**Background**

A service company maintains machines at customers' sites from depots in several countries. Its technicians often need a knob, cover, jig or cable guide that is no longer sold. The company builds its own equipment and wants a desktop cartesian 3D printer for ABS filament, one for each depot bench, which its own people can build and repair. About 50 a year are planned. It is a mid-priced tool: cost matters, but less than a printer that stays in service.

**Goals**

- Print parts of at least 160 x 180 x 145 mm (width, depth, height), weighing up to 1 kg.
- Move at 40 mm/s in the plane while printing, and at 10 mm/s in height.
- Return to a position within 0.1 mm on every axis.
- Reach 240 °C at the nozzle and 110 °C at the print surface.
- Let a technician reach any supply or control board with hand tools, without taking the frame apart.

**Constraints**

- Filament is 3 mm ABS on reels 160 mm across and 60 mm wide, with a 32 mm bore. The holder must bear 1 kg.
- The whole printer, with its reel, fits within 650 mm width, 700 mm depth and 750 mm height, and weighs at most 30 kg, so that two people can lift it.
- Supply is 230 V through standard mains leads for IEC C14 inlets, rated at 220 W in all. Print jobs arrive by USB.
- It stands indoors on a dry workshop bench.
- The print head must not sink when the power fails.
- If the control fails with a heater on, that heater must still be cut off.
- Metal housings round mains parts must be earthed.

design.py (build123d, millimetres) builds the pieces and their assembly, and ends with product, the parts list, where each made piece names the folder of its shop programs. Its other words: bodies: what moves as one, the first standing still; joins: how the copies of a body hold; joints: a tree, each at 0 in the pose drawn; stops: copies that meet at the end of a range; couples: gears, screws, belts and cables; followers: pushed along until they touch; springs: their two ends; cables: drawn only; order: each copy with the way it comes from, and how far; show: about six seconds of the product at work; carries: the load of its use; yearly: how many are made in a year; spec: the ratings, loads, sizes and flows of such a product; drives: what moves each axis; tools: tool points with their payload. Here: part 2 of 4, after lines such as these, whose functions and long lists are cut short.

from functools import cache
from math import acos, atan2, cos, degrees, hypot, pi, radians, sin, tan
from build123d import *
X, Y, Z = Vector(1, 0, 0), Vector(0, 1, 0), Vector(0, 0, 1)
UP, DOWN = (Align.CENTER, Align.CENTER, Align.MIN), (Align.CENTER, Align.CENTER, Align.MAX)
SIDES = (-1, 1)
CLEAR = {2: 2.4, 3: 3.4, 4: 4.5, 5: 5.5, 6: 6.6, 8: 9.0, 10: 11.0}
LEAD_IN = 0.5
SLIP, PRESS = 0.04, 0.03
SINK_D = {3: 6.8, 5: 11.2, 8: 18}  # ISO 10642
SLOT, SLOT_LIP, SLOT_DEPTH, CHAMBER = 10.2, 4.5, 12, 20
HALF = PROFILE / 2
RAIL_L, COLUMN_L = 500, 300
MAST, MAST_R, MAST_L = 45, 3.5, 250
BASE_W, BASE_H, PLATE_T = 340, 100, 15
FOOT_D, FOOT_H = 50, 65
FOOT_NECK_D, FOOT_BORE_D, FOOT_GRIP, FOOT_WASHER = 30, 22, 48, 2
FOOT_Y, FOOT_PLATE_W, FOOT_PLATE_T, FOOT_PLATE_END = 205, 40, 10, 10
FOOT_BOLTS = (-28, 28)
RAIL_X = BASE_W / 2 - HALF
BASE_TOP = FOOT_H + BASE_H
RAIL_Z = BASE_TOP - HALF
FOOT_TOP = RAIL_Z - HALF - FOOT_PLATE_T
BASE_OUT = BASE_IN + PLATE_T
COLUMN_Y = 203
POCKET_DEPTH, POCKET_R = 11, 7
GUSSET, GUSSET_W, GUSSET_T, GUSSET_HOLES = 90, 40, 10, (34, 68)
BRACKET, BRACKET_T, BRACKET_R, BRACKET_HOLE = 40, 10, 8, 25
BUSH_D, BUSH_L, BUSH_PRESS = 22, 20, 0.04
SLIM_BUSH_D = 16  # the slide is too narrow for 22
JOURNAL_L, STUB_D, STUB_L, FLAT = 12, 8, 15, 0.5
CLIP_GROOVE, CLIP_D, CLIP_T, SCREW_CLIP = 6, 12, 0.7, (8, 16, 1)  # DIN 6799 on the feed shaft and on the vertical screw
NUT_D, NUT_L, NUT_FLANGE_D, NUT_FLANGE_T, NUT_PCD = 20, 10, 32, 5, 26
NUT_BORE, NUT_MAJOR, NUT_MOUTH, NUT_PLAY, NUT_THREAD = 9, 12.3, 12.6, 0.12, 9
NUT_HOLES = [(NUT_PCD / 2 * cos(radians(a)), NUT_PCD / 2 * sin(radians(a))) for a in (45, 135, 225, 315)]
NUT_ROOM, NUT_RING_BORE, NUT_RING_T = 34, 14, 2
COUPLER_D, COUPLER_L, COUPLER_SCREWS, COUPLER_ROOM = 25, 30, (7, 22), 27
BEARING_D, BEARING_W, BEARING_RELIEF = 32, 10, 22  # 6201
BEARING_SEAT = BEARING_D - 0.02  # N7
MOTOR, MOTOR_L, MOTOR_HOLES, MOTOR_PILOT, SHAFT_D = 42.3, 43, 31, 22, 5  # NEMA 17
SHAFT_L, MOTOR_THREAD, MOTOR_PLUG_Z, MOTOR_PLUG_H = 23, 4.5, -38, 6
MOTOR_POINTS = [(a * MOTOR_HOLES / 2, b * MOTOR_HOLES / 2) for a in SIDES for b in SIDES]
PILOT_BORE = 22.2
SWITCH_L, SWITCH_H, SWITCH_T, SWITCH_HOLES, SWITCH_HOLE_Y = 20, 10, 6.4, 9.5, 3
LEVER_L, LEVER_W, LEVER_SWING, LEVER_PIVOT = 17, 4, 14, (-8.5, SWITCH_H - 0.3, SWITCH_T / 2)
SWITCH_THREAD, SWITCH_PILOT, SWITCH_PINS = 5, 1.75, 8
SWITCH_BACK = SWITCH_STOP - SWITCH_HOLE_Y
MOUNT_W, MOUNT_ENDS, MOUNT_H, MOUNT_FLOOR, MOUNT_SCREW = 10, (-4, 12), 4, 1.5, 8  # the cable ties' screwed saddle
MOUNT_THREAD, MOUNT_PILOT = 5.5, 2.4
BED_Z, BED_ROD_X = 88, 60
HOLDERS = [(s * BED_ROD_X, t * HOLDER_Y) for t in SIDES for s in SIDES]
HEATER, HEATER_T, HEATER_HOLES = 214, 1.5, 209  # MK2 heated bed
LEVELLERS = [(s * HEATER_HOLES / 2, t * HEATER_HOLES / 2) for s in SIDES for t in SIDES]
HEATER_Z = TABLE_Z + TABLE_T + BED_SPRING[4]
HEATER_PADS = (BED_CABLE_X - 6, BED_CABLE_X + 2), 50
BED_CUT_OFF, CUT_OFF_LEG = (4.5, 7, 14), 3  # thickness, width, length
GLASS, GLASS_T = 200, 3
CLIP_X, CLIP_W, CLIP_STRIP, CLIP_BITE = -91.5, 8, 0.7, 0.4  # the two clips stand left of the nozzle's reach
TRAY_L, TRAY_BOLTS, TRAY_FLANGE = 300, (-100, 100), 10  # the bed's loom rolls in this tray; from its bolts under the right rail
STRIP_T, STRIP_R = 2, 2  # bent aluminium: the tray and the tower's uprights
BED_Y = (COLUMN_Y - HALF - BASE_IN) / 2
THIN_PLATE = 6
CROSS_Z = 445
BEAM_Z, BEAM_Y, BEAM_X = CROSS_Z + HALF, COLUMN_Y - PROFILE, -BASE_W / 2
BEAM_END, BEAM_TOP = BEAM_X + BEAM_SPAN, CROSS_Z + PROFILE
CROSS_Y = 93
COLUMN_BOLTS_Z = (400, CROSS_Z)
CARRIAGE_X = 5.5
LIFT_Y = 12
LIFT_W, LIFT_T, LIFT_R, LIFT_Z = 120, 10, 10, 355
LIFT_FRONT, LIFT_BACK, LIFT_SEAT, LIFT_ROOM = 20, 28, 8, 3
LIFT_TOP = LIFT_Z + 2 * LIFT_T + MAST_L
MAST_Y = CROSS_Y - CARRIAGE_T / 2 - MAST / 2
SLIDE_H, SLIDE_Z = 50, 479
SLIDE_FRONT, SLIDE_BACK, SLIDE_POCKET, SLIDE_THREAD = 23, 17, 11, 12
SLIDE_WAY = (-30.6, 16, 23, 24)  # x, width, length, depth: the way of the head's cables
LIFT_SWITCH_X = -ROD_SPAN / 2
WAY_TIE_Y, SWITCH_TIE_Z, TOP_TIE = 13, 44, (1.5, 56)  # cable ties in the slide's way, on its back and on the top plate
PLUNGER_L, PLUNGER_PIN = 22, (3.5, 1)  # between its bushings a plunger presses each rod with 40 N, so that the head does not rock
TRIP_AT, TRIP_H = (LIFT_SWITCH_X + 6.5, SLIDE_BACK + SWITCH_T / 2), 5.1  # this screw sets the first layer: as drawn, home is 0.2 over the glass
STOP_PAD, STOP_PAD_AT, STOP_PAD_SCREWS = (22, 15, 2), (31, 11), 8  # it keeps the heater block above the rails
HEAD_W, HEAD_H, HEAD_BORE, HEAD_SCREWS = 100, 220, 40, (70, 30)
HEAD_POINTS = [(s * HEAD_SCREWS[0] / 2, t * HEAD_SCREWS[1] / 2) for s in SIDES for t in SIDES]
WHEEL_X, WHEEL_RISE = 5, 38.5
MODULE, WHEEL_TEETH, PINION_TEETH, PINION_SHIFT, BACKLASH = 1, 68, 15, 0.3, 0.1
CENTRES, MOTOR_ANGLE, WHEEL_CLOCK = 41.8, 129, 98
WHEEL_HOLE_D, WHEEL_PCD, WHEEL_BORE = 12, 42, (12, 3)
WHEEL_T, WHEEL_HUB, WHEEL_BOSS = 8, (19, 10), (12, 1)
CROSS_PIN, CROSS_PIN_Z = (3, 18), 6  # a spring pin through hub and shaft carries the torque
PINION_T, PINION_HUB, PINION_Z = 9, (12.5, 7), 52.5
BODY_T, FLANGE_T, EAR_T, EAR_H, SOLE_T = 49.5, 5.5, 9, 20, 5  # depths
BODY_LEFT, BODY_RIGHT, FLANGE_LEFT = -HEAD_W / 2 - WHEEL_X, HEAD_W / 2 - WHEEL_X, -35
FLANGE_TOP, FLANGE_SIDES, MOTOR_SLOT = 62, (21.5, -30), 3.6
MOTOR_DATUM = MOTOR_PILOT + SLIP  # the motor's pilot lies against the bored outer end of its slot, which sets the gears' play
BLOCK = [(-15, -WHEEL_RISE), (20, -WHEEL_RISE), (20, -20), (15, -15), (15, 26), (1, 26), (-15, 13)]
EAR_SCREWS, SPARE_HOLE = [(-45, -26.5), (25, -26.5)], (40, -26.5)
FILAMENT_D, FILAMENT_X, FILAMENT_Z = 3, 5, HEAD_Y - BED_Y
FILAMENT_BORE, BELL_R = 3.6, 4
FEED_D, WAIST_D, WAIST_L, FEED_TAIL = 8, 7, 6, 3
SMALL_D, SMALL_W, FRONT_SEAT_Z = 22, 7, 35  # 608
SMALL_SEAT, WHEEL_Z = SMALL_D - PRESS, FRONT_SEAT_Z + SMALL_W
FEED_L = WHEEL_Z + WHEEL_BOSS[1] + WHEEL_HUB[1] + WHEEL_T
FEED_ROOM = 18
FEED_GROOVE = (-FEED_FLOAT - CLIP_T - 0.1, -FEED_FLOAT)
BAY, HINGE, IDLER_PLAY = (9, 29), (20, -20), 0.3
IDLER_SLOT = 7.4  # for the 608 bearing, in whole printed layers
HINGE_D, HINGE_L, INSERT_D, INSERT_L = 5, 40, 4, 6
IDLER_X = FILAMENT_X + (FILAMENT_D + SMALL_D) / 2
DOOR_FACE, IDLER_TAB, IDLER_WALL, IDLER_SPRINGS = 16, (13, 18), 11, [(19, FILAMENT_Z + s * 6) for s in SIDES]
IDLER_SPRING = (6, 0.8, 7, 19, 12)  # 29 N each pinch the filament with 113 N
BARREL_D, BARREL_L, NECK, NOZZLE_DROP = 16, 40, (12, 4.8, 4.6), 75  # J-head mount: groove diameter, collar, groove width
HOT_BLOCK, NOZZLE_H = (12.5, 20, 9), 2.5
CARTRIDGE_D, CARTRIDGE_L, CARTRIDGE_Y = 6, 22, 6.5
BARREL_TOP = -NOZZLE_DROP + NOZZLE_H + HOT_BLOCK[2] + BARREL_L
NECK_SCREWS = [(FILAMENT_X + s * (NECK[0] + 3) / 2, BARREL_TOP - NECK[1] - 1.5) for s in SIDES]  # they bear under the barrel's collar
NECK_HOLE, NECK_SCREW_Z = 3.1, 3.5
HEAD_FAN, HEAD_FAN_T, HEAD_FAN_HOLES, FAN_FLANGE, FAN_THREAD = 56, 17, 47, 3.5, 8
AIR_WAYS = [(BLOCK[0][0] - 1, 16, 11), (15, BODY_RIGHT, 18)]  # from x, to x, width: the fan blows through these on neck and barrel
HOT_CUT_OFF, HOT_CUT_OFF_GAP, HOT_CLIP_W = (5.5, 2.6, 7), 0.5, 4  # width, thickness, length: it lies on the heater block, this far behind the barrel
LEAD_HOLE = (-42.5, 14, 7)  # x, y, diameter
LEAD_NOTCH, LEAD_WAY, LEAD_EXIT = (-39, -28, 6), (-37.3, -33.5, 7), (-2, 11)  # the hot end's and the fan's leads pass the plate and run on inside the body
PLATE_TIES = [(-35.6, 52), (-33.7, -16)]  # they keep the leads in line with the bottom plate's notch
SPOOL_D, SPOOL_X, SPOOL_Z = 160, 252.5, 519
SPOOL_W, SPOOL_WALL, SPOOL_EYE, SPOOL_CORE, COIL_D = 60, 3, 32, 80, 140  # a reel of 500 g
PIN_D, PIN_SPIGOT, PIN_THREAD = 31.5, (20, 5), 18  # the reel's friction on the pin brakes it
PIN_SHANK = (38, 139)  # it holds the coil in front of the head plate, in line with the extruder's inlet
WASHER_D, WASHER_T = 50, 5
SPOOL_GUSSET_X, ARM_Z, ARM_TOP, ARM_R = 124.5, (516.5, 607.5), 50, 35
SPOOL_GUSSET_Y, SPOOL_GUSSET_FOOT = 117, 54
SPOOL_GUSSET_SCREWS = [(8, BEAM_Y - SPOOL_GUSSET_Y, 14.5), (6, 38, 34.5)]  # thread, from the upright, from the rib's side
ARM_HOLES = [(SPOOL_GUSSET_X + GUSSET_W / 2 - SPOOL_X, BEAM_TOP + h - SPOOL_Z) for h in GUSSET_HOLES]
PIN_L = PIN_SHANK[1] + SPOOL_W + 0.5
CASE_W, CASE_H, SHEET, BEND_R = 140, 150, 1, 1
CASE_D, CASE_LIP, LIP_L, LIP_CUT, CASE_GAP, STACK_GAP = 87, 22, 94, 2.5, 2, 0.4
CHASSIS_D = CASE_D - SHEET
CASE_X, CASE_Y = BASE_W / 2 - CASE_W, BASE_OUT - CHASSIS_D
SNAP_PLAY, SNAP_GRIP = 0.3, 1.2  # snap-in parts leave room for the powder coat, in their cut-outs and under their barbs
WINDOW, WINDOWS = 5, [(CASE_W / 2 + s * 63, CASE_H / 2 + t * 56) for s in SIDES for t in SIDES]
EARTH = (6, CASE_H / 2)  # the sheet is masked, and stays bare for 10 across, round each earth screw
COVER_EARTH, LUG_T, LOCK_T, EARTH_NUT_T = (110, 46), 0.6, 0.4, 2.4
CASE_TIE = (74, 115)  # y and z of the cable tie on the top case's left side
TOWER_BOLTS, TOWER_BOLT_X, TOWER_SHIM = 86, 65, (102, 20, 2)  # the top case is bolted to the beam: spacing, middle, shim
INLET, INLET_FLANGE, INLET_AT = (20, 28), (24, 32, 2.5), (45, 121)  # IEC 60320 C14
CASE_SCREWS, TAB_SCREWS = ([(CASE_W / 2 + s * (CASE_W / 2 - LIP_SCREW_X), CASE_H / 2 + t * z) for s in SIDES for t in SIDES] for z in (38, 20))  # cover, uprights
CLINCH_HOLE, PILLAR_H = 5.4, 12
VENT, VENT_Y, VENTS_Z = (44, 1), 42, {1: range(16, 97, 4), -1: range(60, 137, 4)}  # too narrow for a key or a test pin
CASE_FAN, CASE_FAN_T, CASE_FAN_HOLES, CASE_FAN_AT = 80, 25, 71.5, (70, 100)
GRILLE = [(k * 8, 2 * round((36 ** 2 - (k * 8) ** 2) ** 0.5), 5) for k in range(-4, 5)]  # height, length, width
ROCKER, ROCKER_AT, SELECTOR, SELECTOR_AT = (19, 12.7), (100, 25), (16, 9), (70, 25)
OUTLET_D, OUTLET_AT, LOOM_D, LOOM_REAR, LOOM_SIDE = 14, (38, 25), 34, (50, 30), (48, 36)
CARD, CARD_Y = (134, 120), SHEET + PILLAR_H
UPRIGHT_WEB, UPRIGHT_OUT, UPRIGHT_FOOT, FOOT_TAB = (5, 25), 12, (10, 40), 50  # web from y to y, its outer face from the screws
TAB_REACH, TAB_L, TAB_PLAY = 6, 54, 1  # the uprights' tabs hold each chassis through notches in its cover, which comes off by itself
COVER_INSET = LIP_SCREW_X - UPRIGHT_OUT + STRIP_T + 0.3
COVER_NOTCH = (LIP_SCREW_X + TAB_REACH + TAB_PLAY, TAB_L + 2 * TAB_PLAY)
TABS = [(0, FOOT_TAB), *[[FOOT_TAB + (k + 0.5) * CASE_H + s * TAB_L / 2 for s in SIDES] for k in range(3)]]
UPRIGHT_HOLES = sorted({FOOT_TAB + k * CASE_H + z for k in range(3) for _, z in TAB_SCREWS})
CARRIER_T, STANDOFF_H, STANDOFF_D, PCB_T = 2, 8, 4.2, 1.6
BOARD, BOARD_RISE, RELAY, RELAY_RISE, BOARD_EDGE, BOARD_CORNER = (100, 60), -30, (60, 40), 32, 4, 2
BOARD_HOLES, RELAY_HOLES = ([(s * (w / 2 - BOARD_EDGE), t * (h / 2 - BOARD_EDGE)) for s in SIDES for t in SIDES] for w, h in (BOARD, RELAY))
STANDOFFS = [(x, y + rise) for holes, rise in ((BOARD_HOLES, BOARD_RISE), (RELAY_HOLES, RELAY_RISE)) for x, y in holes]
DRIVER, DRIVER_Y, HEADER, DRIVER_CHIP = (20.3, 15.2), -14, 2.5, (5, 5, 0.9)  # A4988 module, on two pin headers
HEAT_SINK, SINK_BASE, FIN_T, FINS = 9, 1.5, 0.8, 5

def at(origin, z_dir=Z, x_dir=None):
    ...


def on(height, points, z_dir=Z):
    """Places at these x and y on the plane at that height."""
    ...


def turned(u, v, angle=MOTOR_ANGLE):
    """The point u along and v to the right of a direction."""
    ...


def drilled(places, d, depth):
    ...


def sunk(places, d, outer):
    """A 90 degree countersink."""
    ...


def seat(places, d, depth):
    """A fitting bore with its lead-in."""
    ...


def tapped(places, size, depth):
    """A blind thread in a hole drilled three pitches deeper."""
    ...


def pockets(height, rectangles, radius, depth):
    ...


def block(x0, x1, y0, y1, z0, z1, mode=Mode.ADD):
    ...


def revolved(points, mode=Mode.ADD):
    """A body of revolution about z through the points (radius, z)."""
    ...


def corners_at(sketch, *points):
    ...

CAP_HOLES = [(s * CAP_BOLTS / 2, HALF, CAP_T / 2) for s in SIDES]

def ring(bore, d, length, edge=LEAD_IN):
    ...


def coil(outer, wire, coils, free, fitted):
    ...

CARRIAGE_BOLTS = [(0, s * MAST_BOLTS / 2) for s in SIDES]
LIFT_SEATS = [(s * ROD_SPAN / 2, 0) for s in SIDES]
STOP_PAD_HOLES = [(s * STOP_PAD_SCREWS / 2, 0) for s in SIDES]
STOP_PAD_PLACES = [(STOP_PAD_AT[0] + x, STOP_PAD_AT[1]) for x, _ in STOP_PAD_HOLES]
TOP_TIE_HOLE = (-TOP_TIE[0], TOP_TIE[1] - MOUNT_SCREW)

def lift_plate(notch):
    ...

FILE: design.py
def make_top_plate():
    with BuildPart() as plate:
        lift_plate(notch=False)
        drilled(on(LIFT_T, [(0, 0)]), PILOT_BORE, LIFT_T)
        drilled(on(LIFT_T, [(0, 0)]), COUPLER_ROOM, LIFT_ROOM)
        drilled(on(LIFT_T, MOTOR_POINTS), CLEAR[3], LIFT_T)
        drilled(on(LIFT_T, [TOP_TIE_HOLE]), 3, LIFT_T)
    return plate.part


def make_bottom_plate():
    with BuildPart() as plate:
        lift_plate(notch=True)
        seat(on(LIFT_T, [(0, 0)]), BEARING_SEAT, LIFT_SEAT)
        drilled(on(LIFT_T, [(0, 0)]), BEARING_RELIEF, LIFT_T)
        drilled(on(LIFT_T, STOP_PAD_PLACES), CLEAR[3], LIFT_T)
        drilled(on(LIFT_T, [TRIP_AT]), 3, LIFT_T)
    return plate.part


def make_stop_pad():
    with BuildPart() as pad:
        with BuildSketch():
            RectangleRounded(*STOP_PAD)
        extrude(amount=THIN_PLATE)
        drilled(on(THIN_PLATE, STOP_PAD_HOLES), 3, THIN_PLATE)
    return pad.part


SLIDE_HOLES = [(x, -SLIDE_FRONT, SLIDE_H / 2 + z) for x, z in HEAD_POINTS]
LIFT_SWITCH_HOLES = [(LIFT_SWITCH_X + s * SWITCH_HOLES / 2, SLIDE_BACK, SWITCH_BACK) for s in SIDES]
PLUNGER_HOLES = [at((x, SLIDE_BACK, SLIDE_H / 2), Y) for x, _ in LIFT_SEATS]
SLIDE_TIE_HOLES = [at((SLIDE_WAY[0], WAY_TIE_Y - MOUNT_SCREW, SLIDE_WAY[3]), -Z), at((LIFT_SWITCH_X, SLIDE_BACK, SWITCH_TIE_Z - MOUNT_SCREW), Y)]
SLIDE_POCKETS = [((0, SLIDE_BACK, NUT_ROOM, 2 * SLIDE_BACK + NUT_ROOM), NUT_ROOM / 2 - 0.5, SLIDE_POCKET),
                 ((SLIDE_WAY[0], SLIDE_BACK, SLIDE_WAY[1], 2 * SLIDE_WAY[2]), POCKET_R, SLIDE_WAY[3])]  # rectangle, corner, depth


def make_slide():
    with BuildPart() as slide:
        block(-LIFT_W / 2, LIFT_W / 2, -SLIDE_FRONT, SLIDE_BACK, 0, SLIDE_H)
        for rectangle, corner, depth in SLIDE_POCKETS:
            pockets(depth, [rectangle], corner, depth)
        seat(on(0, LIFT_SEATS, -Z) + on(SLIDE_H, LIFT_SEATS), SLIM_BUSH_D, SLIDE_H / 2)
        seat(on(SLIDE_POCKET, [(0, 0)], -Z), NUT_D, SLIDE_H)
        tapped(on(SLIDE_POCKET, NUT_HOLES, -Z), 3, NUT_THREAD)
        tapped([at(p, -Y) for p in SLIDE_HOLES], 8, SLIDE_THREAD)
        tapped([at(p, Y) for p in LIFT_SWITCH_HOLES], 2, SWITCH_THREAD)
        drilled(PLUNGER_HOLES, 8, SLIDE_BACK)
        tapped(SLIDE_TIE_HOLES, 3, MOUNT_THREAD)
    return slide.part


# ================================================================ head
HEAD_CENTRE = (-WHEEL_X, HEAD_H - SLIDE_H / 2 - WHEEL_RISE)
HEAD_BOLTS = [(HEAD_CENTRE[0] + x, HEAD_CENTRE[1] + y) for x, y in HEAD_POINTS]
FAN_SCREWS = [(BODY_RIGHT, HEAD_FAN / 2 - WHEEL_RISE + s * HEAD_FAN_HOLES / 2, -THIN_PLATE / 2) for s in SIDES]
PLATE_TIE_HOLES = [(x, y - MOUNT_SCREW) for x, y in PLATE_TIES]


def make_head_plate():
    with BuildPart() as plate:
        block(BODY_LEFT, BODY_RIGHT, -WHEEL_RISE, HEAD_H - WHEEL_RISE, -THIN_PLATE, 0)
        drilled(on(0, [HEAD_CENTRE]), HEAD_BORE, THIN_PLATE)
        drilled(on(0, HEAD_BOLTS), CLEAR[8], THIN_PLATE)
        drilled(on(0, [(0, 0)]), FEED_ROOM, THIN_PLATE)
        drilled(on(0, [LEAD_HOLE[:2]]), LEAD_HOLE[2], THIN_PLATE)
        pockets(0, [(sum(LEAD_NOTCH[:2]) / 2, -WHEEL_RISE, LEAD_NOTCH[1] - LEAD_NOTCH[0], 2 * LEAD_NOTCH[2])], 2, THIN_PLATE)
        drilled(on(0, PLATE_TIE_HOLES), 3, THIN_PLATE)
        drilled(on(0, NECK_SCREWS), CLEAR[6], THIN_PLATE)  # the hot end's screws come out through the plate
        drilled(on(0, [SPARE_HOLE]), 6, THIN_PLATE)
        drilled(on(0, EAR_SCREWS), CLEAR[5], THIN_PLATE)
        sunk(on(-THIN_PLATE, EAR_SCREWS, -Z), CLEAR[5], SINK_D[5])
        tapped([at(p, X) for p in FAN_SCREWS], 3, FAN_THREAD)
    return plate.part


HINGE_TOP = INSERT_L + HINGE_L
INSERTS = on(BODY_T, NECK_SCREWS) + on(0, [HINGE], -Z) + [at((IDLER_WALL, y, z), X) for y, z in IDLER_SPRINGS]


def bell_mouth():
    """The inlet's rounded mouth, below z = 0."""
    r = FILAMENT_BORE / 2
    with BuildPart() as mouth:
        with BuildSketch(Plane.XZ):
            with BuildLine():
                Polyline((r + BELL_R, 0), (0, 0), (0, -BELL_R), (r, -BELL_R))
                RadiusArc((r, -BELL_R), (r + BELL_R, 0), BELL_R)
            make_face()
        revolve(axis=Axis.Z)
    return mouth.part


def make_extruder_body():
    sole, bore = -WHEEL_RISE, [at((FILAMENT_X, -WHEEL_RISE, FILAMENT_Z), -Y)]
    with BuildPart() as body:
        with BuildSketch():
            Polygon(*BLOCK, align=None)
            with Locations(HINGE):
                Circle(5)
        extrude(amount=BODY_T)
        block(BODY_LEFT, BODY_RIGHT, sole, sole + EAR_H, 0, EAR_T)
        block(FLANGE_LEFT, BODY_RIGHT, sole, sole + SOLE_T, 0, BODY_T)
        block(HINGE[0], HINGE[0] + 5, sole, sole + 8.5, 0, BODY_T)
        with BuildSketch(Plane.XY.offset(BODY_T)) as flange:
            Polygon(*[turned(u, v) for u, v in ((0, FLANGE_SIDES[0]), (FLANGE_TOP, FLANGE_SIDES[0]), (FLANGE_TOP, FLANGE_SIDES[1]), (0, FLANGE_SIDES[1]))], align=None)
            Polygon((FLANGE_LEFT, sole), (0, sole), (0, 0), (FLANGE_LEFT, 0), align=None)
            Polygon((BODY_LEFT, sole), (BLOCK[4][0], sole), (BLOCK[4][0], 2 * FLANGE_TOP), (BODY_LEFT, 2 * FLANGE_TOP), align=None, mode=Mode.INTERSECT)
            fillet(flange.vertices().sort_by(Axis.Y)[-1], 3)
        extrude(amount=-FLANGE_T)
        with BuildSketch(Plane.XY.offset(BODY_T)):  # the motor's slots
            with Locations(turned(CENTRES - MOTOR_SLOT / 2, 0)):
                SlotCenterToCenter(MOTOR_SLOT, MOTOR_DATUM, rotation=MOTOR_ANGLE)
            with Locations(*[turned(CENTRES - MOTOR_SLOT / 2 + 0.2 + u, v) for u, v in MOTOR_POINTS]):
                SlotCenterToCenter(MOTOR_SLOT, CLEAR[3], rotation=MOTOR_ANGLE)
        extrude(amount=-FLANGE_T, mode=Mode.SUBTRACT)
        with BuildSketch(Plane.XY.offset(BAY[0])):  # the cover's bay
            Polygon((14.5, -25.5), (30, -25.5), (30, 27), (IDLER_WALL, 27), (IDLER_WALL, 12), (9.5, 12), (9.5, -12), (14.5, -17), align=None)
        extrude(amount=BAY[1] - BAY[0], mode=Mode.SUBTRACT)
        block(0, IDLER_X, -9, 9, FILAMENT_Z - 4, FILAMENT_Z + 4, Mode.SUBTRACT)
        drilled(on(BODY_T, [(0, 0)]), FEED_D + 2, BODY_T)
        drilled(on(0, [(0, 0)], -Z), 15, SMALL_W + 1)
        seat(on(0, [(0, 0)], -Z), SMALL_SEAT, SMALL_W)
        drilled(on(BODY_T, [(0, 0)]), 15, BODY_T - FRONT_SEAT_Z + 1)
        drilled(on(BODY_T, [(0, 0)]), SMALL_SEAT, BODY_T - FRONT_SEAT_Z)
        drilled(on(BODY_T, [(0, 0)]), SMALL_D + 0.6, BODY_T - WHEEL_Z)
        drilled(bore, FILAMENT_BORE, BODY_T + WHEEL_RISE)
        seat(bore, BARREL_D + SLIP, BARREL_TOP - sole)
        with Locations(at((FILAMENT_X, BLOCK[4][1], FILAMENT_Z), Y)):
            add(bell_mouth(), mode=Mode.SUBTRACT)
        for x0, x1, width in AIR_WAYS:
            block(x0, x1, sole, BARREL_TOP - NECK[1], FILAMENT_Z - width / 2, FILAMENT_Z + width / 2, Mode.SUBTRACT)
        block(LEAD_NOTCH[0], BODY_RIGHT, *LEAD_WAY[:2], 0, LEAD_WAY[2], Mode.SUBTRACT)
        block(*LEAD_EXIT, sole, LEAD_WAY[0], 0, LEAD_WAY[2], Mode.SUBTRACT)
        drilled(on(BODY_T, NECK_SCREWS), NECK_HOLE, BODY_T)
        drilled(on(0, NECK_SCREWS, -Z), 6, NECK_SCREW_Z)
        drilled(on(BODY_T, [HINGE]), HINGE_D + 0.2, BODY_T - INSERT_L)
        drilled(on(BODY_T, [HINGE]), 6, BODY_T - HINGE_TOP + 0.5)
        drilled(INSERTS, INSERT_D, INSERT_L + 1)
        drilled(INSERTS[3:], CLEAR[3], INSERT_L + 3)  # room to tighten the idler's springs
        drilled(on(EAR_T, [*EAR_SCREWS, SPARE_HOLE]), 6, EAR_T)
    return body.part


def make_extruder_cover():
    """The hinged door that presses the idler bearing on the filament."""
    z0, z1 = BAY[0] + IDLER_PLAY, BAY[1] - IDLER_PLAY
    with BuildPart() as cover:
        with BuildSketch(Plane.XY.offset(z0)):
            with Locations((IDLER_X + 5, 0)):
                Circle(14)
            Rectangle(2 * DOOR_FACE, 40, mode=Mode.SUBTRACT)
            Polygon((DOOR_FACE, HINGE[1]), (HINGE[0] + 4, HINGE[1]), (29, -10), (IDLER_TAB[1] + 4, 12), (IDLER_TAB[1], 15), (IDLER_TAB[1], 26), (DOOR_FACE, 26),
                    (IDLER_TAB[0], 23), (IDLER_TAB[0], 13), (DOOR_FACE, 8), align=None)
            for centre, radius in ((HINGE, 4.5), ((IDLER_X, 0), 6.5), ((DOOR_FACE + 3.5, 26.5), 3.5)):
                with Locations(centre):
                    Circle(radius)
        extrude(amount=z1 - z0)
        drilled(on(FILAMENT_Z + IDLER_SLOT / 2 + 0.5, [(IDLER_X, 0)]), SMALL_D + 3, IDLER_SLOT + 1)  # the outer ring runs free
        for s in SIDES:  # lands for the bearing's inner ring
            with Locations(at((IDLER_X, 0, FILAMENT_Z + s * IDLER_SLOT / 2), Z * s)):
                Cylinder(5.8, 1, align=UP)
        drilled(on(z1, [(IDLER_X, 0)]), FEED_D - PRESS, z1)
        drilled(on(z1, [HINGE]), HINGE_D + IDLER_PLAY, z1)
        drilled([at((IDLER_TAB[1], y, z), X) for y, z in IDLER_SPRINGS], 3.8, IDLER_TAB[1])
    return cover.part


def make_idler_spring():
    return coil(*IDLER_SPRING)


def gear_outline(teeth, shift=0):
    """Involute teeth of 20 degrees, one of them on +x."""
    pressure, pitch = radians(20), MODULE * teeth / 2
    base, root, tip = pitch * cos(pressure), pitch + (shift - 1.25) * MODULE, pitch + (shift + 1) * MODULE
    involute = lambda a: tan(a) - a
    half = lambda r: (MODULE * (pi / 2 + 2 * shift * tan(pressure)) - BACKLASH) / (2 * pitch) + involute(pressure) - involute(acos(min(base / r, 1)))
    low = root + 0.3 * MODULE
    flank = [(root, half(low) + 0.2 * MODULE / root), *[(r, half(r)) for r in (low, (low + tip) / 2, tip)]]
    point = lambda r, a: (r * cos(a), r * sin(a))
    with BuildLine() as tooth:
        for s in SIDES:
            Line(*[point(r, s * a) for r, a in flank[:2]])
            ThreePointArc(*[point(r, s * a) for r, a in flank[1:]])
        ThreePointArc(point(tip, -half(tip)), point(tip, 0), point(tip, half(tip)))
        Line(point(root, flank[0][1]), point(root, 2 * pi / teeth - flank[0][1]))
    return Face(Wire([edge.rotate(Axis.Z, 360 * k / teeth) for k in range(teeth) for edge in tooth.edges()]))


WHEEL_FACE = WHEEL_BOSS[1] + WHEEL_HUB[1]
WHEEL_HOLES = [turned(WHEEL_PCD / 2, 0, a) for a in range(0, 360, 60)]


def make_wheel():
    with BuildPart() as wheel:
        extrude(Pos(0, 0, WHEEL_FACE) * gear_outline(WHEEL_TEETH), amount=WHEEL_T, dir=Z)
        revolved([(0, 0), (WHEEL_BOSS[0] / 2, 0), (WHEEL_BOSS[0] / 2, WHEEL_BOSS[1]), (WHEEL_HUB[0] / 2, WHEEL_BOSS[1]), (WHEEL_HUB[0] / 2, WHEEL_FACE), (0, WHEEL_FACE)])
        drilled(on(WHEEL_FACE + WHEEL_T, [(0, 0)]), FEED_D, WHEEL_FACE + WHEEL_T)
        drilled(on(WHEEL_FACE + WHEEL_T, [(0, 0)]), *WHEEL_BORE)
        drilled(on(WHEEL_FACE + WHEEL_T, WHEEL_HOLES), WHEEL_HOLE_D, WHEEL_T)
        drilled([at((WHEEL_HUB[0] / 2, 0, CROSS_PIN_Z), X)], CROSS_PIN[0], WHEEL_HUB[0])
    return wheel.part


PINION_L, PINION_SCREW_Z = PINION_T + PINION_HUB[1], PINION_T + PINION_HUB[1] / 2


def make_pinion():
    with BuildPart() as pinion:
        extrude(gear_outline(PINION_TEETH, PINION_SHIFT), amount=PINION_T, dir=Z)
        Cylinder(PINION_HUB[0] / 2, PINION_L, align=UP)
        drilled(on(PINION_L, [(0, 0)]), SHAFT_D, PINION_L)
        drilled([at((PINION_HUB[0] / 2, 0, PINION_SCREW_Z), X)], 3, PINION_HUB[0] / 2)
    return pinion.part


FEED_R = (FEED_D - SLIP / 2) / 2
FEED_PIN_HOLE = at((FEED_D / 2, 0, WHEEL_Z + CROSS_PIN_Z), X)


def make_feed_shaft():
    """Its waist is straight-knurled and bites the filament."""
    r, waist, groove = FEED_R, WAIST_D / 2, CLIP_GROOVE / 2
    with BuildPart() as shaft:
        revolved([(0, -FEED_TAIL), (r - LEAD_IN, -FEED_TAIL), (r, LEAD_IN - FEED_TAIL), (r, FEED_GROOVE[0]), (groove, FEED_GROOVE[0]), (groove, FEED_GROOVE[1]), (r, FEED_GROOVE[1]),
                  (r, FILAMENT_Z - WAIST_L / 2), (waist, FILAMENT_Z - WAIST_L / 2), (waist, FILAMENT_Z + WAIST_L / 2), (r, FILAMENT_Z + WAIST_L / 2),
                  (r, FEED_L - LEAD_IN), (r - LEAD_IN, FEED_L), (0, FEED_L)])
        drilled([FEED_PIN_HOLE], CROSS_PIN[0], FEED_D)
    return shaft.part


# ================================================================ spool
def arm_outline():
    """The spool bracket, from the pin's axis."""
    left, (low, high) = SPOOL_GUSSET_X - SPOOL_X, (z - SPOOL_Z for z in ARM_Z)
    touch = lambda x, y, s: turned(ARM_R, 0, degrees(atan2(y, x) + s * acos(ARM_R / hypot(x, y))))
    upper, lower = touch(left + ARM_TOP, high, -1), touch(left, low, 1)
    with BuildSketch() as outline:
        with BuildLine():
            Polyline(upper, (left + ARM_TOP, high), (left, high), (left, low), lower)
            ThreePointArc(lower, (ARM_R, 0), upper)
        make_face()
    return outline.sketch


def make_spool_bracket():
    with BuildPart() as bracket:
        extrude(arm_outline(), amount=THIN_PLATE, dir=Z)
        drilled(on(THIN_PLATE, ARM_HOLES), CLEAR[8], THIN_PLATE)
        drilled(on(THIN_PLATE, [(0, 0)]), PIN_SPIGOT[0] + 0.4, THIN_PLATE)
    return bracket.part


def make_spool_pin():
    r, spigot, shank_r = PIN_D / 2, PIN_SPIGOT[0] / 2, PIN_SHANK[0] / 2
    with BuildPart() as pin:
        revolved([(0, -PIN_SPIGOT[1]), (spigot - LEAD_IN, -PIN_SPIGOT[1]), (spigot, LEAD_IN - PIN_SPIGOT[1]), (spigot, 0), (shank_r, 0), (shank_r, PIN_SHANK[1]),
                  (r, PIN_SHANK[1]), (r, PIN_L - LEAD_IN), (r - LEAD_IN, PIN_L), (0, PIN_L)])
        tapped([at((0, 0, PIN_L)), at((0, 0, -PIN_SPIGOT[1]), -Z)], 10, PIN_THREAD)
    return pin.part


def make_spool_washer():
    with BuildPart() as washer:
        Cylinder(WASHER_D / 2, WASHER_T, align=UP)
        Hole(CLEAR[10] / 2)
    return washer.part


# ================================================================ tower
SHIM_HOLES = [(s * TOWER_BOLTS / 2, 0) for s in SIDES]
TOWER_HOLES = [(TOWER_BOLT_X + x, BEAM_Z - BASE_TOP - 2 * CASE_H) for x, _ in SHIM_HOLES]


def make_tower_shim():
    with BuildPart() as shim:
        with BuildSketch():
            RectangleRounded(*TOWER_SHIM)
        extrude(amount=SHEET)
        drilled(on(SHEET, SHIM_HOLES), CLEAR[8], SHEET)
    return shim.part


def cut_out(size):
    return [side + SNAP_PLAY for side in size]

def chassis(loom):
    """Front, sides and two lips in one strip."""
    depth = CHASSIS_D
    with BuildPart() as part:
        with BuildSketch(Plane.XY.offset(CASE_GAP)):
            with Locations((CASE_W / 2, depth / 2)):
                RectangleRounded(CASE_W, depth, BEND_R + SHEET)
                RectangleRounded(CASE_W - 2 * SHEET, depth - 2 * SHEET, BEND_R, mode=Mode.SUBTRACT)
            with Locations((CASE_W / 2, depth)):
                Rectangle(CASE_W - 2 * CASE_LIP, depth, mode=Mode.SUBTRACT)
        extrude(amount=CASE_H - 2 * CASE_GAP)
        for z in (0, (CASE_H + LIP_L) / 2):  # the lips stop short of the board's screws
            block(0, CASE_W, depth - LIP_CUT, depth, z, z + (CASE_H - LIP_L) / 2, Mode.SUBTRACT)
        with BuildSketch(Plane.XZ):
            with Locations(*WINDOWS):
                Rectangle(WINDOW, WINDOW)
            with Locations(EARTH):
                Circle(CLEAR[3] / 2)
            if loom:
                with Locations(*TOWER_HOLES):
                    Circle(CLEAR[8] / 2)
        extrude(amount=-SHEET, mode=Mode.SUBTRACT)
        for side, x in ((-1, 0), (1, CASE_W - SHEET)):
            with BuildSketch(Plane.YZ.offset(x)):
                with Locations(*[(VENT_Y, z) for z in VENTS_Z[side]]):
                    SlotOverall(*VENT)
                if side > 0:
                    with Locations(INLET_AT):
                        Rectangle(*cut_out(INLET))
                elif loom:
                    for centre, d in (((CASE_TIE[0], CASE_TIE[1] - MOUNT_SCREW), MOUNT_PILOT), (LOOM_SIDE, LOOM_D)):
                        with Locations(centre):
                            Circle(d / 2)
            extrude(amount=SHEET, mode=Mode.SUBTRACT)
        drilled([at((x, depth, z), Y) for x, z in CASE_SCREWS + TAB_SCREWS], CLINCH_HOLE, SHEET)
    return part.part


def make_supply_chassis():
    return chassis(loom=False)


def make_controller_chassis():
    return chassis(loom=True)


FAN_POINTS = [(CASE_FAN_AT[0] + s * CASE_FAN_HOLES / 2, CASE_FAN_AT[1] + t * CASE_FAN_HOLES / 2) for s in SIDES for t in SIDES]


def cover(mains):
    """Back, top and bottom in one strip."""
    with BuildPart() as part:
        with BuildSketch(Plane.YZ.offset(COVER_INSET)):
            with Locations((0, CASE_H / 2)):
                RectangleRounded(2 * CASE_D, CASE_H - 2 * STACK_GAP, BEND_R + SHEET)
                RectangleRounded(2 * (CASE_D - SHEET), CASE_H - 2 * (STACK_GAP + SHEET), BEND_R, mode=Mode.SUBTRACT)
            Rectangle(CASE_D, CASE_H, align=Align.MIN, mode=Mode.INTERSECT)
        extrude(amount=CASE_W - 2 * COVER_INSET)
        with BuildSketch(Plane.XZ.offset(-CASE_D)):
            with Locations((0, CASE_H / 2), (CASE_W, CASE_H / 2)):
                Rectangle(2 * COVER_NOTCH[0], COVER_NOTCH[1])
            own = [([OUTLET_AT], OUTLET_D), ([COVER_EARTH], CLEAR[3])] if mains else [([LOOM_REAR], LOOM_D)]
            for points, d in ((CASE_SCREWS, CLEAR[4]), (FAN_POINTS, CLEAR[5]), *own):
                with Locations(*points):
                    Circle(d / 2)
            for height, length, width in GRILLE:
                with Locations((CASE_FAN_AT[0], CASE_FAN_AT[1] + height)):
                    SlotOverall(length, width)
            for centre, size in ((ROCKER_AT, ROCKER), (SELECTOR_AT, SELECTOR)) if mains else ():
                with Locations(centre):
                    Rectangle(*cut_out(size))
        extrude(amount=SHEET, mode=Mode.SUBTRACT)
    return part.part


def make_supply_cover():
    return cover(mains=True)


def make_controller_cover():
    return cover(mains=False)


def upright(hand):
    """A web with four tabs bent off it; x = 0 is the line of the screws, y = 0 the face that the tabs lie on."""
    out, inner = hand * UPRIGHT_OUT, hand * (UPRIGHT_OUT - STRIP_T)
    with BuildSketch() as tab:
        Polygon(*[(out, 0), (out, UPRIGHT_WEB[0]), (inner, UPRIGHT_WEB[0]), (inner, STRIP_T), (-hand * TAB_REACH, STRIP_T), (-hand * TAB_REACH, 0)][::hand], align=None)
        fillet(corners_at(tab, (out, 0)), STRIP_R + STRIP_T)
        fillet(corners_at(tab, (inner, STRIP_T)), STRIP_R)
    with BuildPart() as strip:
        block(*sorted((out, inner)), *UPRIGHT_WEB, 0, TABS[-1][1])
        for z0, z1 in TABS:
            extrude(Pos(0, 0, z0) * tab.sketch, amount=z1 - z0, dir=Z)
        drilled([at((0, STRIP_T, z), Y) for z in UPRIGHT_HOLES], CLEAR[4], STRIP_T)
        drilled([at((0, STRIP_T, z), Y) for z in UPRIGHT_FOOT], CLEAR[5], STRIP_T)
    return strip.part


def make_left_upright():
    return upright(-1)


def make_right_upright():
    return upright(1)


CARD_HOLES = [(x - CASE_W / 2, z - CASE_H / 2) for x, z in WINDOWS]


def card(size, thickness, holes, d):
    with BuildSketch() as outline:
        RectangleRounded(*size, BOARD_CORNER)
    extrude(outline.sketch, amount=thickness)
    drilled(on(thickness, holes), d, thickness)


def make_carrier():
    with BuildPart() as carrier:
        card(CARD, CARRIER_T, CARD_HOLES, CLEAR[3])
        drilled(on(CARRIER_T, STANDOFFS), STANDOFF_D, CARRIER_T)
    return carrier.part


def make_controller():
    with BuildPart() as board:
        card(BOARD, PCB_T, BOARD_HOLES, 3.2)
    return board.part


# ================================================================ bought parts
def hexagon(across_flats, z0, z1, mode=Mode.ADD):
    with BuildSketch(Plane.XY.offset(z0)) as section:
        RegularPolygon(across_flats / 2, 6, major_radius=False)
    extrude(section.sketch, amount=z1 - z0, mode=mode)


def shank(size, length, top=0):
    tip = min(0.12 * size, 0.6)
    return [(0, -length), (size / 2 - tip, -length), (size / 2, tip - length), (size / 2, top)]


@cache
def screw(standard, size, length):
    """ISO4762 socket, ISO7380 button, ISO10642 countersunk, ISO4026 set, ISO4017 hexagon, ISO7045 and TAPPING pan head."""
    with BuildPart() as part:
        if standard == "ISO4762":
            d, key = {2: (3.8, 1.5), 3: (5.5, 2.5), 5: (8.5, 4), 6: (10, 5), 8: (13, 6), 10: (16, 8)}[size]
            revolved([*shank(size, length), (d / 2, 0), (d / 2, 0.9 * size), (d / 2 - 0.09 * size, size), (0, size)])
            hexagon(key, 0.45 * size, size, Mode.SUBTRACT)
        elif standard == "ISO7380":
            (d, key), high = {3: (5.7, 2), 5: (9.5, 3), 8: (14, 5), 10: (17.5, 6)}[size], 0.55 * size
            revolved([*shank(size, length), (d / 2, 0), (d / 2, 0.15 * high), (0.45 * d, 0.4 * high), (0.22 * d, high), (0, high)])
            hexagon(key, 0.3 * high, high, Mode.SUBTRACT)
        elif standard == "ISO10642":
            revolved([*shank(size, length, -0.62 * size), (1.12 * size, 0), (0, 0)])
            hexagon({3: 2, 5: 3, 8: 5}[size], -0.44 * size, 0, Mode.SUBTRACT)
        elif standard == "ISO4026":
            revolved([*shank(size, length), (0, 0)])
            hexagon(size / 2, -0.39 * length, 0, Mode.SUBTRACT)
        elif standard == "ISO4017":
            hexagon(13, 0, 5.3)
            revolved([(0, 0), (7.6, 0), (7.6, 4.5), (6.5, 5.3), (0, 5.3)], Mode.INTERSECT)
            revolved([*shank(size, length), (0, 0)])
        else:
            d, high = {3: (5.6, 2.4), 4: (8, 3.1), 2.2: (4.2, 1.8), 2.9: (5.5, 2.4), 4.8: (9.1, 4)}[size]
            point = [(0, -length), (0.1 * size, -length), (size / 2, 0.8 * size - length), (size / 2, 0)]
            revolved([*(point if standard == "TAPPING" else shank(size, length)), (d / 2, 0), (d / 2, 0.5 * high), (0.31 * d, high), (0, high)])
            with Locations((0, 0, high)):
                Box(0.5 * d, 0.12 * d, 0.55 * high, align=DOWN, mode=Mode.SUBTRACT)
                Box(0.12 * d, 0.5 * d, 0.55 * high, align=DOWN, mode=Mode.SUBTRACT)
    return part.part


@cache
def tube(bore, d, z0, z1):
    with BuildPart() as part:
        revolved([(bore / 2, z0), (d / 2, z0), (d / 2, z1), (bore / 2, z1)])
    return part.part


@cache
def bearing(bore, d, width):
    """Inner and outer ring of a ball bearing."""
    split = bore + 0.32 * (d - bore)
    return tube(bore, split, 0, width), ring(split + 0.1, d, width, 0.3)


def make_nut_m3():
    with BuildPart() as nut:
        hexagon(5.5, 0, EARTH_NUT_T)
        Hole(1.5)
    return nut.part


def make_clinch_nut():
    with BuildPart() as nut:
        revolved([(2, -0.9), (CLINCH_HOLE / 2, -0.9), (CLINCH_HOLE / 2, 0), (3.95, 0), (3.95, 2), (2, 2)])
    return nut.part


SLOT_NUT = (-1.2, -SLOT_LIP - 6)


def make_slot_nut():
    """z = 0 is the profile's face; the slot runs along x. Its sprung ball keeps it where it is put."""
    with BuildPart() as nut:
        block(-10, 10, 1 - CHAMBER / 2, CHAMBER / 2 - 1, SLOT_NUT[1], -SLOT_LIP)
        block(-10, 10, 0.2 - SLOT / 2, SLOT / 2 - 0.2, -SLOT_LIP, SLOT_NUT[0])
        with Locations((7, 0, 1.92 - SLOT_DEPTH)):
            Sphere(2)
        Hole(4)
    return nut.part


def e_clip(groove, d, thickness):
    mouth, rim = 0.43 * groove, 0.53 * groove
    with BuildPart() as clip:
        with BuildSketch():
            Circle(d / 2)
            Circle(groove / 2, mode=Mode.SUBTRACT)
            Polygon((0, -mouth), (groove / 3, -mouth), (0.58 * d, -rim), (0.58 * d, rim), (groove / 3, mouth), (0, mouth), align=None, mode=Mode.SUBTRACT)
        extrude(amount=thickness)
    return clip.part


def make_plunger():
    """From the tip of its pin, which is half pressed in."""
    pin_r, out = PLUNGER_PIN[0] / 2, PLUNGER_PIN[1]
    with BuildPart() as plunger:
        revolved([(0, 0), (pin_r - 0.5, 0), (pin_r, 0.5), (pin_r, out), (3.4, out), (4, out + 0.6), (4, out + PLUNGER_L), (0, out + PLUNGER_L)])
        hexagon(4, out + PLUNGER_L - 3, out + PLUNGER_L, Mode.SUBTRACT)
    return plunger.part


def make_axle():
    with BuildPart() as axle:
        Cylinder(FEED_D / 2, 18, align=UP)
        chamfer(axle.edges().filter_by(GeomType.CIRCLE), 0.8)
    return axle.part


def make_motor():
    """Mounting face at z = 0; its socket is on the +y side."""
    with BuildPart() as motor:
        for z0, z1, corner in ((-MOTOR_L, -32, 4.5), (-32, -12, 7.5), (-12, 0, 4.5)):
            with BuildSketch(Plane.XY.offset(z0)) as section:
                Rectangle(MOTOR, MOTOR)
                chamfer(section.vertices(), corner)
            extrude(amount=z1 - z0)
        Cylinder(MOTOR_PILOT / 2, 2, align=UP)
        block(-8, 8, MOTOR / 2, MOTOR / 2 + MOTOR_PLUG_H, MOTOR_PLUG_Z - 3.5, MOTOR_PLUG_Z + 3.5)
        drilled(on(0, MOTOR_POINTS), 3, MOTOR_THREAD)
        drilled(on(2, [(0, 0)]), SHAFT_D + 0.05, MOTOR_L)
        drilled(on(-11.95, [(0, 0)]), 25.4, 20.1)
    return motor.part


def make_rotor():
    r = (SHAFT_D - SLIP / 2) / 2
    with BuildPart() as rotor:
        revolved([(0, -40), (r, -40), (r, -32), (12.5, -32), (12.5, -12), (r, -12), (r, SHAFT_L - 0.3), (r - 0.3, SHAFT_L), (0, SHAFT_L)])
        block(SHAFT_D / 2 - FLAT, SHAFT_D, -SHAFT_D, SHAFT_D, 6, SHAFT_L, Mode.SUBTRACT)
    return rotor.part


def make_switch():
    """It lies on z = 0, with its terminals at y = 0."""
    with BuildPart() as switch:
        block(-SWITCH_L / 2, SWITCH_L / 2, 0, SWITCH_H, 0, SWITCH_T)
        for x in (-SWITCH_PINS, 0, SWITCH_PINS):
            block(x - 0.3, x + 0.3, -3, 0, 1.7, SWITCH_T - 1.7)
        drilled(on(SWITCH_T, [(s * SWITCH_HOLES / 2, SWITCH_HOLE_Y) for s in SIDES]), CLEAR[2], SWITCH_T)
        with Locations(LEVER_PIVOT):
            Cylinder(0.82, LEVER_W + 0.1, mode=Mode.SUBTRACT)
    return switch.part


def make_switch_lever():
    """From its pivot, lying along x."""
    with BuildPart() as lever:
        Cylinder(0.8, LEVER_W)
        block(0, LEVER_L, 0.4, 0.7, -LEVER_W / 2, LEVER_W / 2)
    return lever.part


def fan(size, thickness, holes, hole_d, far_d):
    """An axial fan that is screwed on by its face z = 0."""
    hub, bore = 0.21 * size, size / 2 - 3
    with BuildPart() as part:
        for z in (0, thickness - FAN_FLANGE):
            with BuildSketch(Plane.XY.offset(z)):
                RectangleRounded(size, size, 4)
                with GridLocations(holes, holes, 2, 2):
                    Circle((far_d if z else hole_d) / 2, mode=Mode.SUBTRACT)
            extrude(amount=FAN_FLANGE)
        flare, wall, far = size / 2 + 2, bore + 1.2, thickness - FAN_FLANGE
        revolved([(0, FAN_FLANGE), (flare, FAN_FLANGE), (wall, FAN_FLANGE + 2), (wall, far - 2), (flare, far), (0, far)])
        with PolarLocations(0, 2, start_angle=45, angular_range=180):  # a rib in each corner
            Box(2 * flare - 0.5, 4, thickness, align=UP)
        Box(size, size, thickness, align=UP, mode=Mode.INTERSECT)
        Cylinder(bore, thickness, align=UP, mode=Mode.SUBTRACT)
        Cylinder(hub, thickness - 1, align=UP)
        with PolarLocations(0, 2, start_angle=45, angular_range=180):
            Box(2 * bore + 1, 3, 2, align=UP)
        with Locations((0, 0, thickness / 2 + 1)), PolarLocations((hub + bore) / 2 - 2, 7):
            Box(bore - hub + 1, 0.8 * thickness, 1, rotation=(45, 0, 0))
    return part.part


def make_head_fan():
    return fan(HEAD_FAN, HEAD_FAN_T, HEAD_FAN_HOLES, CLEAR[3], 6)


def make_case_fan():
    return fan(CASE_FAN, CASE_FAN_T, CASE_FAN_HOLES, 3.8, 3.8)


BARREL_Z = NOZZLE_H + HOT_BLOCK[2]


def make_barrel():
    """The hot end's pieces stand on the nozzle's tip."""
    r, top, bore = BARREL_D / 2, BARREL_Z + BARREL_L, FILAMENT_D / 2 + 0.1
    with BuildPart() as barrel:
        revolved([(4, BARREL_Z), (r, BARREL_Z), (r, top - NECK[1] - NECK[2]), (NECK[0] / 2, top - NECK[1] - NECK[2]), (NECK[0] / 2, top - NECK[1]),
                  (r, top - NECK[1]), (r, top), (bore + 1, top), (bore, top - 1), (bore, BARREL_Z + 10), (4, BARREL_Z + 10)])
    return barrel.part


CARTRIDGE_AT, THERMISTOR_AT = (HOT_BLOCK[0] / 2, CARTRIDGE_Y, NOZZLE_H + HOT_BLOCK[2] / 2), (3.5, HOT_BLOCK[1] - 6, NOZZLE_H + HOT_BLOCK[2] / 2)


def make_heater_block():
    with BuildPart() as nozzle:
        block(-HOT_BLOCK[0] / 2, HOT_BLOCK[0] / 2, -6, HOT_BLOCK[1] - 6, NOZZLE_H, BARREL_Z)
        revolved([(0, 0), (0.6, 0), (2.5, NOZZLE_H), (4, NOZZLE_H), (4, BARREL_Z + 10), (0, BARREL_Z + 10)])
        revolved([(0, 0), (0.25, 0), (0.25, 1.5), (FILAMENT_D / 2 + 0.1, 3.5), (FILAMENT_D / 2 + 0.1, BARREL_Z + 10), (0, BARREL_Z + 10)], Mode.SUBTRACT)
        drilled([at(CARTRIDGE_AT, X)], CARTRIDGE_D, HOT_BLOCK[0])
        drilled([at(THERMISTOR_AT, Y)], 2, 3.5)
    return nozzle.part


def pin(d, length):
    with BuildPart() as part:
        Cylinder(d / 2, length, align=DOWN)
    return part.part


def make_heater():
    with BuildPart() as heater:
        card((HEATER, HEATER), HEATER_T, LEVELLERS, 3.2)
        block(HEATER_PADS[0][0] - 5, HEATER_PADS[0][1] + 3, HEATER_PADS[1] - 4, HEATER_PADS[1] + 4, -4, 0)
        block(-2, 2, -2, 2, -1.5, 0)
    return heater.part


def make_glass():
    with BuildPart() as glass:
        Box(GLASS, GLASS, GLASS_T, align=UP)
    return glass.part


def spring_clip(grip, upper, lower, width=CLIP_W):
    """It grips from z = 0 up, toward -y, with jaws that reach so far."""
    top = grip - CLIP_BITE
    with BuildPart() as clip:
        block(-width / 2, width / 2, 0, CLIP_STRIP, -CLIP_STRIP, top + CLIP_STRIP)
        block(-width / 2, width / 2, -upper, 0, top, top + CLIP_STRIP)
        block(-width / 2, width / 2, -lower, 0, -CLIP_STRIP, 0)
    return clip.part


def make_glass_clip():
    reach = (HEATER - GLASS) / 2 + 6
    return spring_clip(HEATER_T + GLASS_T, reach, reach)


def make_cut_off_clip():
    reach = (HEATER - GLASS) / 2 - 0.5
    return spring_clip(HEATER_T + BED_CUT_OFF[0], reach, reach)


def make_bed_cut_off():
    with BuildPart() as cut_off:
        Box(*BED_CUT_OFF[::-1])
        with Locations((-BED_CUT_OFF[2] / 2, 0, 0)):  # its two legs, bent apart
            Cylinder(0.6, BED_CUT_OFF[1] + 2 * CUT_OFF_LEG, rotation=(90, 0, 0))
    return cut_off.part


HOT_CUT_OFF_LEGS = [(-HOT_CUT_OFF[2] / 2, s * 1.8, HOT_CUT_OFF[1] + CUT_OFF_LEG) for s in SIDES]


def make_hot_cut_off():
    """It lies on z = 0, its legs bent up."""
    w, t, length = HOT_CUT_OFF
    with BuildPart() as cut_off:
        Box(length, w, t, align=UP)
        with Locations(*HOT_CUT_OFF_LEGS):
            Cylinder(0.4, CUT_OFF_LEG + t / 2, align=DOWN)
    return cut_off.part


def make_barrel_clip():
    """Behind the barrel, it presses the cut-off on the heater block."""
    reach = HOT_CUT_OFF[0]
    return spring_clip(HOT_BLOCK[2] + HOT_CUT_OFF[1], reach, reach, HOT_CLIP_W)


def make_reel():
    eye, core, r, wall = SPOOL_EYE / 2, SPOOL_CORE / 2, SPOOL_D / 2, SPOOL_WALL
    with BuildPart() as reel:
        revolved([(eye, 0), (r, 0), (r, wall), (core, wall), (core, SPOOL_W - wall), (r, SPOOL_W - wall), (r, SPOOL_W), (eye, SPOOL_W)])
        fillet(reel.edges().filter_by(GeomType.CIRCLE).filter_by(lambda edge: edge.radius > core + 1), 1)
    return reel.part


def cable_tie(width, height):
    """A tie on its saddle; the loom runs along y, over the head of the saddle's screw."""
    with BuildPart() as tie:
        block(-MOUNT_W / 2, MOUNT_W / 2, *MOUNT_ENDS, 0, MOUNT_H)
        block(-width / 2 - 1, width / 2 + 1, -1.25, 1.25, MOUNT_H - 1, MOUNT_H + height + 1)
        block(-width / 2, width / 2, -2, 2, MOUNT_H, MOUNT_H + height, Mode.SUBTRACT)
        drilled(on(MOUNT_H, [(0, MOUNT_SCREW)]), CLEAR[3], MOUNT_H)
        drilled(on(MOUNT_H, [(0, MOUNT_SCREW)]), 6.4, MOUNT_H - MOUNT_FLOOR)
    return tie.part


def make_pillar():
    half, grip = (WINDOW - SNAP_PLAY) / 2, SHEET - SNAP_GRIP
    with BuildPart() as pillar:
        block(-half, half, -half, half, grip, SHEET)
        with BuildSketch(Plane.XZ) as barbs:
            Polygon(*[(s * x, z) for s in SIDES for x, z in [(WINDOW / 2 + 0.4, grip), (half, grip - 0.75)][::-s]], align=None)
        extrude(barbs.sketch, amount=half, both=True)
        block(-3.5, 3.5, -3.5, 3.5, SHEET, CARD_Y)
        drilled(on(CARD_Y, [(0, 0)]), 2.2, PILLAR_H + 0.6)
    return pillar.part


MAINS_TERMINAL, DC_TERMINAL, FAN_TERMINAL, TERMINAL_H = (-28, 47), (32, -50), (52, 40), 12  # on the supply board


def make_supply():
    """Board, heat sinks, transformer, capacitors, choke and terminals."""
    with BuildPart() as supply:
        card(CARD, PCB_T, CARD_HOLES, CLEAR[3])
        for x in (-20, 20):
            block(x - 1.5, x + 1.5, -35, 32, PCB_T, 36)
            for z in (22, 28, 34):
                block(x - 6, x + 6, -35, 32, z, z + 2)
        block(-12, 12, -16, 14, PCB_T, 30)
        for x, y, d, h in ((-42, 12, 22, 32), (-42, -14, 22, 32), (42, 0, 24, 16), (36, -24, 10, 20), (48, -24, 10, 20), (0, 44, 18, 18)):
            with Locations((x, y, PCB_T)):
                Cylinder(d / 2, h, align=UP)
        for (x, y), w in ((MAINS_TERMINAL, 12), (DC_TERMINAL, 10), (FAN_TERMINAL, 4)):
            block(x - w, x + w, y - 4, y + 4, PCB_T, TERMINAL_H)
    return supply.part


def make_driver():
    """It stands on its headers, whose pins are soldered into the controller; the heat sink is stuck on its chip."""
    chip = HEADER + PCB_T
    sink = chip + DRIVER_CHIP[2]
    with BuildPart() as driver:
        with GridLocations(0, DRIVER[1] - HEADER, 1, 2):
            Box(DRIVER[0], HEADER, HEADER, align=UP)
        with Locations((0, 0, HEADER)):
            Box(*DRIVER, PCB_T, align=UP)
        with Locations((0, 0, chip)):
            Box(*DRIVER_CHIP, align=UP)
        with Locations((0, 0, sink)):
            Box(HEAT_SINK, HEAT_SINK, SINK_BASE, align=UP)
            with GridLocations((HEAT_SINK - FIN_T) / (FINS - 1), 0, FINS, 1):
                Box(FIN_T, HEAT_SINK, HEAT_SINK, align=UP)
    return driver.part


def make_bed_relay():
    with BuildPart() as module:
        card(RELAY, PCB_T, RELAY_HOLES, 3.2)
        block(-20, 20, -18, -9, PCB_T, TERMINAL_H)
        block(-20, -13, 0, 6, PCB_T, 8)
        block(-8, 16, -4, 14, PCB_T, 5)
        for x in range(-8, 16, 4):
            block(x, x + 1.5, -4, 14, 5, 18)
    return module.part


def panel_part(body, flange, depth):
    """A unit that snaps into a panel whose outer face is z = 0."""
    Box(*body, depth, align=DOWN)
    with BuildSketch(Plane.XZ) as barbs:
        Polygon(*[(s * x, z) for s in SIDES for x, z in [(cut_out(body)[0] / 2 + 0.5, -SNAP_GRIP), (body[0] / 2, -SNAP_GRIP - 4)][::-s]], align=None)
    extrude(barbs.sketch, amount=2, both=True)
    with BuildSketch() as outline:
        RectangleRounded(*flange[:2], flange[0] / 5)
    extrude(outline.sketch, amount=flange[2])


INLET_DEPTH = 20


def make_inlet():
    with BuildPart() as inlet:
        panel_part(INLET, INLET_FLANGE, INLET_DEPTH)
        with BuildSketch(Plane.XY.offset(INLET_FLANGE[2])) as mouth:
            Rectangle(16, 24)
            chamfer(mouth.vertices().group_by(Axis.X)[-1], 4)
        extrude(amount=-16, mode=Mode.SUBTRACT)
        for x, y in ((-2, -7), (-2, 7), (2, 0)):
            block(x - 2, x + 2, y - 1, y + 1, -14, 0)
    return inlet.part


def make_usb_socket():
    with BuildPart() as socket:
        panel_part(INLET, INLET_FLANGE, INLET_DEPTH)
        block(-3.9, 3.9, -4.2, 4.2, -6, INLET_FLANGE[2], Mode.SUBTRACT)
        block(-1.6, 1.6, -2.8, 2.8, -6, 2)
    return socket.part


def make_rocker():
    with BuildPart() as rocker:
        Box(*ROCKER, 11, align=DOWN)
        Box(7.8, 4.8, 17.1, align=DOWN)
        Box(21, 15, 2, align=UP)
        with BuildSketch(Plane.XZ):
            Polygon((-8.3, 2), (8.3, 2), (8.3, 5.1), (-8.3, 3), align=None)
        extrude(amount=5, both=True)
    return rocker.part


def make_selector():
    with BuildPart() as selector:
        panel_part(SELECTOR, (20, 13, 1), 12)
        block(0, 6, -3, 3, -1, 1, Mode.SUBTRACT)
    return selector.part


def make_earth_lug():
    with BuildPart() as lug:
        Cylinder(3, LUG_T, align=UP)
        block(0, 6, -1.5, 1.5, 0, LUG_T)
        block(6, 12, -1.5, 1.5, 0, 3)
        drilled(on(LUG_T, [(0, 0)]), 3.2, LUG_T)
    return lug.part


def make_lead_bush():
    r = LEAD_HOLE[2] / 2
    with BuildPart() as bush:
        revolved([(2.2, 0), (r, 0), (r, -THIN_PLATE), (r + 1, -THIN_PLATE), (r + 1, -THIN_PLATE - 1), (2.2, -THIN_PLATE - 1)])
    return bush.part


def grommet(hole, wall=SHEET):
    r = hole / 2
    with BuildPart() as part:
        revolved([(r - 2, -wall - 1.5), (r + 1.5, -wall - 1.5), (r + 1.5, -wall), (r, -wall), (r, 0), (r + 1.5, 0), (r + 1.5, 1.5), (r - 2, 1.5)])
    return part.part


# ================================================================ places
def lifted(places, height, turn=0):
    return [place * Pos(0, 0, height) * Rot(0, 0, turn) for place in places]


def within(frame, places):
    return [frame * place for place in places]


FRONT_PLATE, REAR_PLATE = at((0, -BASE_OUT, FOOT_H), Y, -X), at((0, BASE_OUT, FOOT_H), -Y, X)
FEET = [Pos(s * RAIL_X, t * FOOT_Y, 0) for t in SIDES for s in SIDES]
FOOT_WASHERS = [foot * at((0, 0, FOOT_TOP - FOOT_GRIP), -Z) for foot in FEET]
COLUMN_FRONT, COLUMN_RIGHT, COLUMN_TOP = COLUMN_Y - HALF, HALF - RAIL_X, BASE_TOP + COLUMN_L
FOOT_NUTS = [at((s * RAIL_X, t * FOOT_Y + y, RAIL_Z - HALF), -Z, Y) for t in SIDES for y in FOOT_BOLTS for s in SIDES]
TRAY_NUTS = [at((RAIL_X, y, RAIL_Z - HALF), -Z, Y) for y in TRAY_BOLTS]
FRONT_GUSSET_NUTS = [place for h in GUSSET_HOLES for place in (at((-RAIL_X, COLUMN_FRONT - h, BASE_TOP), Z, Y), at((-RAIL_X, COLUMN_FRONT, BASE_TOP + h), -Y, Z))]
SIDE_GUSSET_NUTS = [place for h in GUSSET_HOLES for place in (at((COLUMN_RIGHT + h, COLUMN_Y, BASE_TOP), Z, X), at((COLUMN_RIGHT, COLUMN_Y, BASE_TOP + h), X, Z))]
COLUMN_NUTS = [at((BEAM_X, COLUMN_Y, z), -X, Z) for z in COLUMN_BOLTS_Z]
CAP_NUTS = [at((x - RAIL_X, COLUMN_FRONT, BEAM_Z), Y, X) for x, _, _ in CAP_HOLES]
BRACKET_NUTS = [at((x, BEAM_Y, CROSS_Z), -Z, X) for x in (BEAM_X + BRACKET_HOLE, BEAM_END - BRACKET_HOLE)]
SPOOL_FOOT = [at((SPOOL_GUSSET_X + across, SPOOL_GUSSET_Y + along, BEAM_TOP), Z, X) for _, along, across in SPOOL_GUSSET_SCREWS]
TOWER_NUTS = [at((CASE_X + x, COLUMN_FRONT, BEAM_Z), Y, X) for x, _ in TOWER_HOLES]
MAST_NUTS = [at((CARRIAGE_X, MAST_Y + MAST / 2, CROSS_Z + z), Y, Z) for _, z in CARRIAGE_BOLTS]

BED = Pos(0, BED_Y, 0)
HOLDER_PLACES = [at((x, BED_Y + y - BUSH_L / 2, BED_Z), Y, -X) for x, y in HOLDERS]
GLASS_STOPS = [BED * Pos(x, y, HEATER_Z + HEATER_T) * Rot(0, 0, degrees(atan2(y, x)) - 45) for x, y in LEVELLERS]
LEFT_PLATE, RIGHT_PLATE = at((BEAM_X - PLATE_T, CROSS_Y, CROSS_Z), X, Y), at((BEAM_END + PLATE_T, CROSS_Y, CROSS_Z), -X, -Y)
LIFT, SLIDE = Pos(CARRIAGE_X, LIFT_Y, 0), Pos(CARRIAGE_X, LIFT_Y, SLIDE_Z)
BOTTOM_PLATE, TOP_PLATE = LIFT * Pos(0, 0, LIFT_Z), at((CARRIAGE_X, LIFT_Y, LIFT_TOP), -Z, -X)
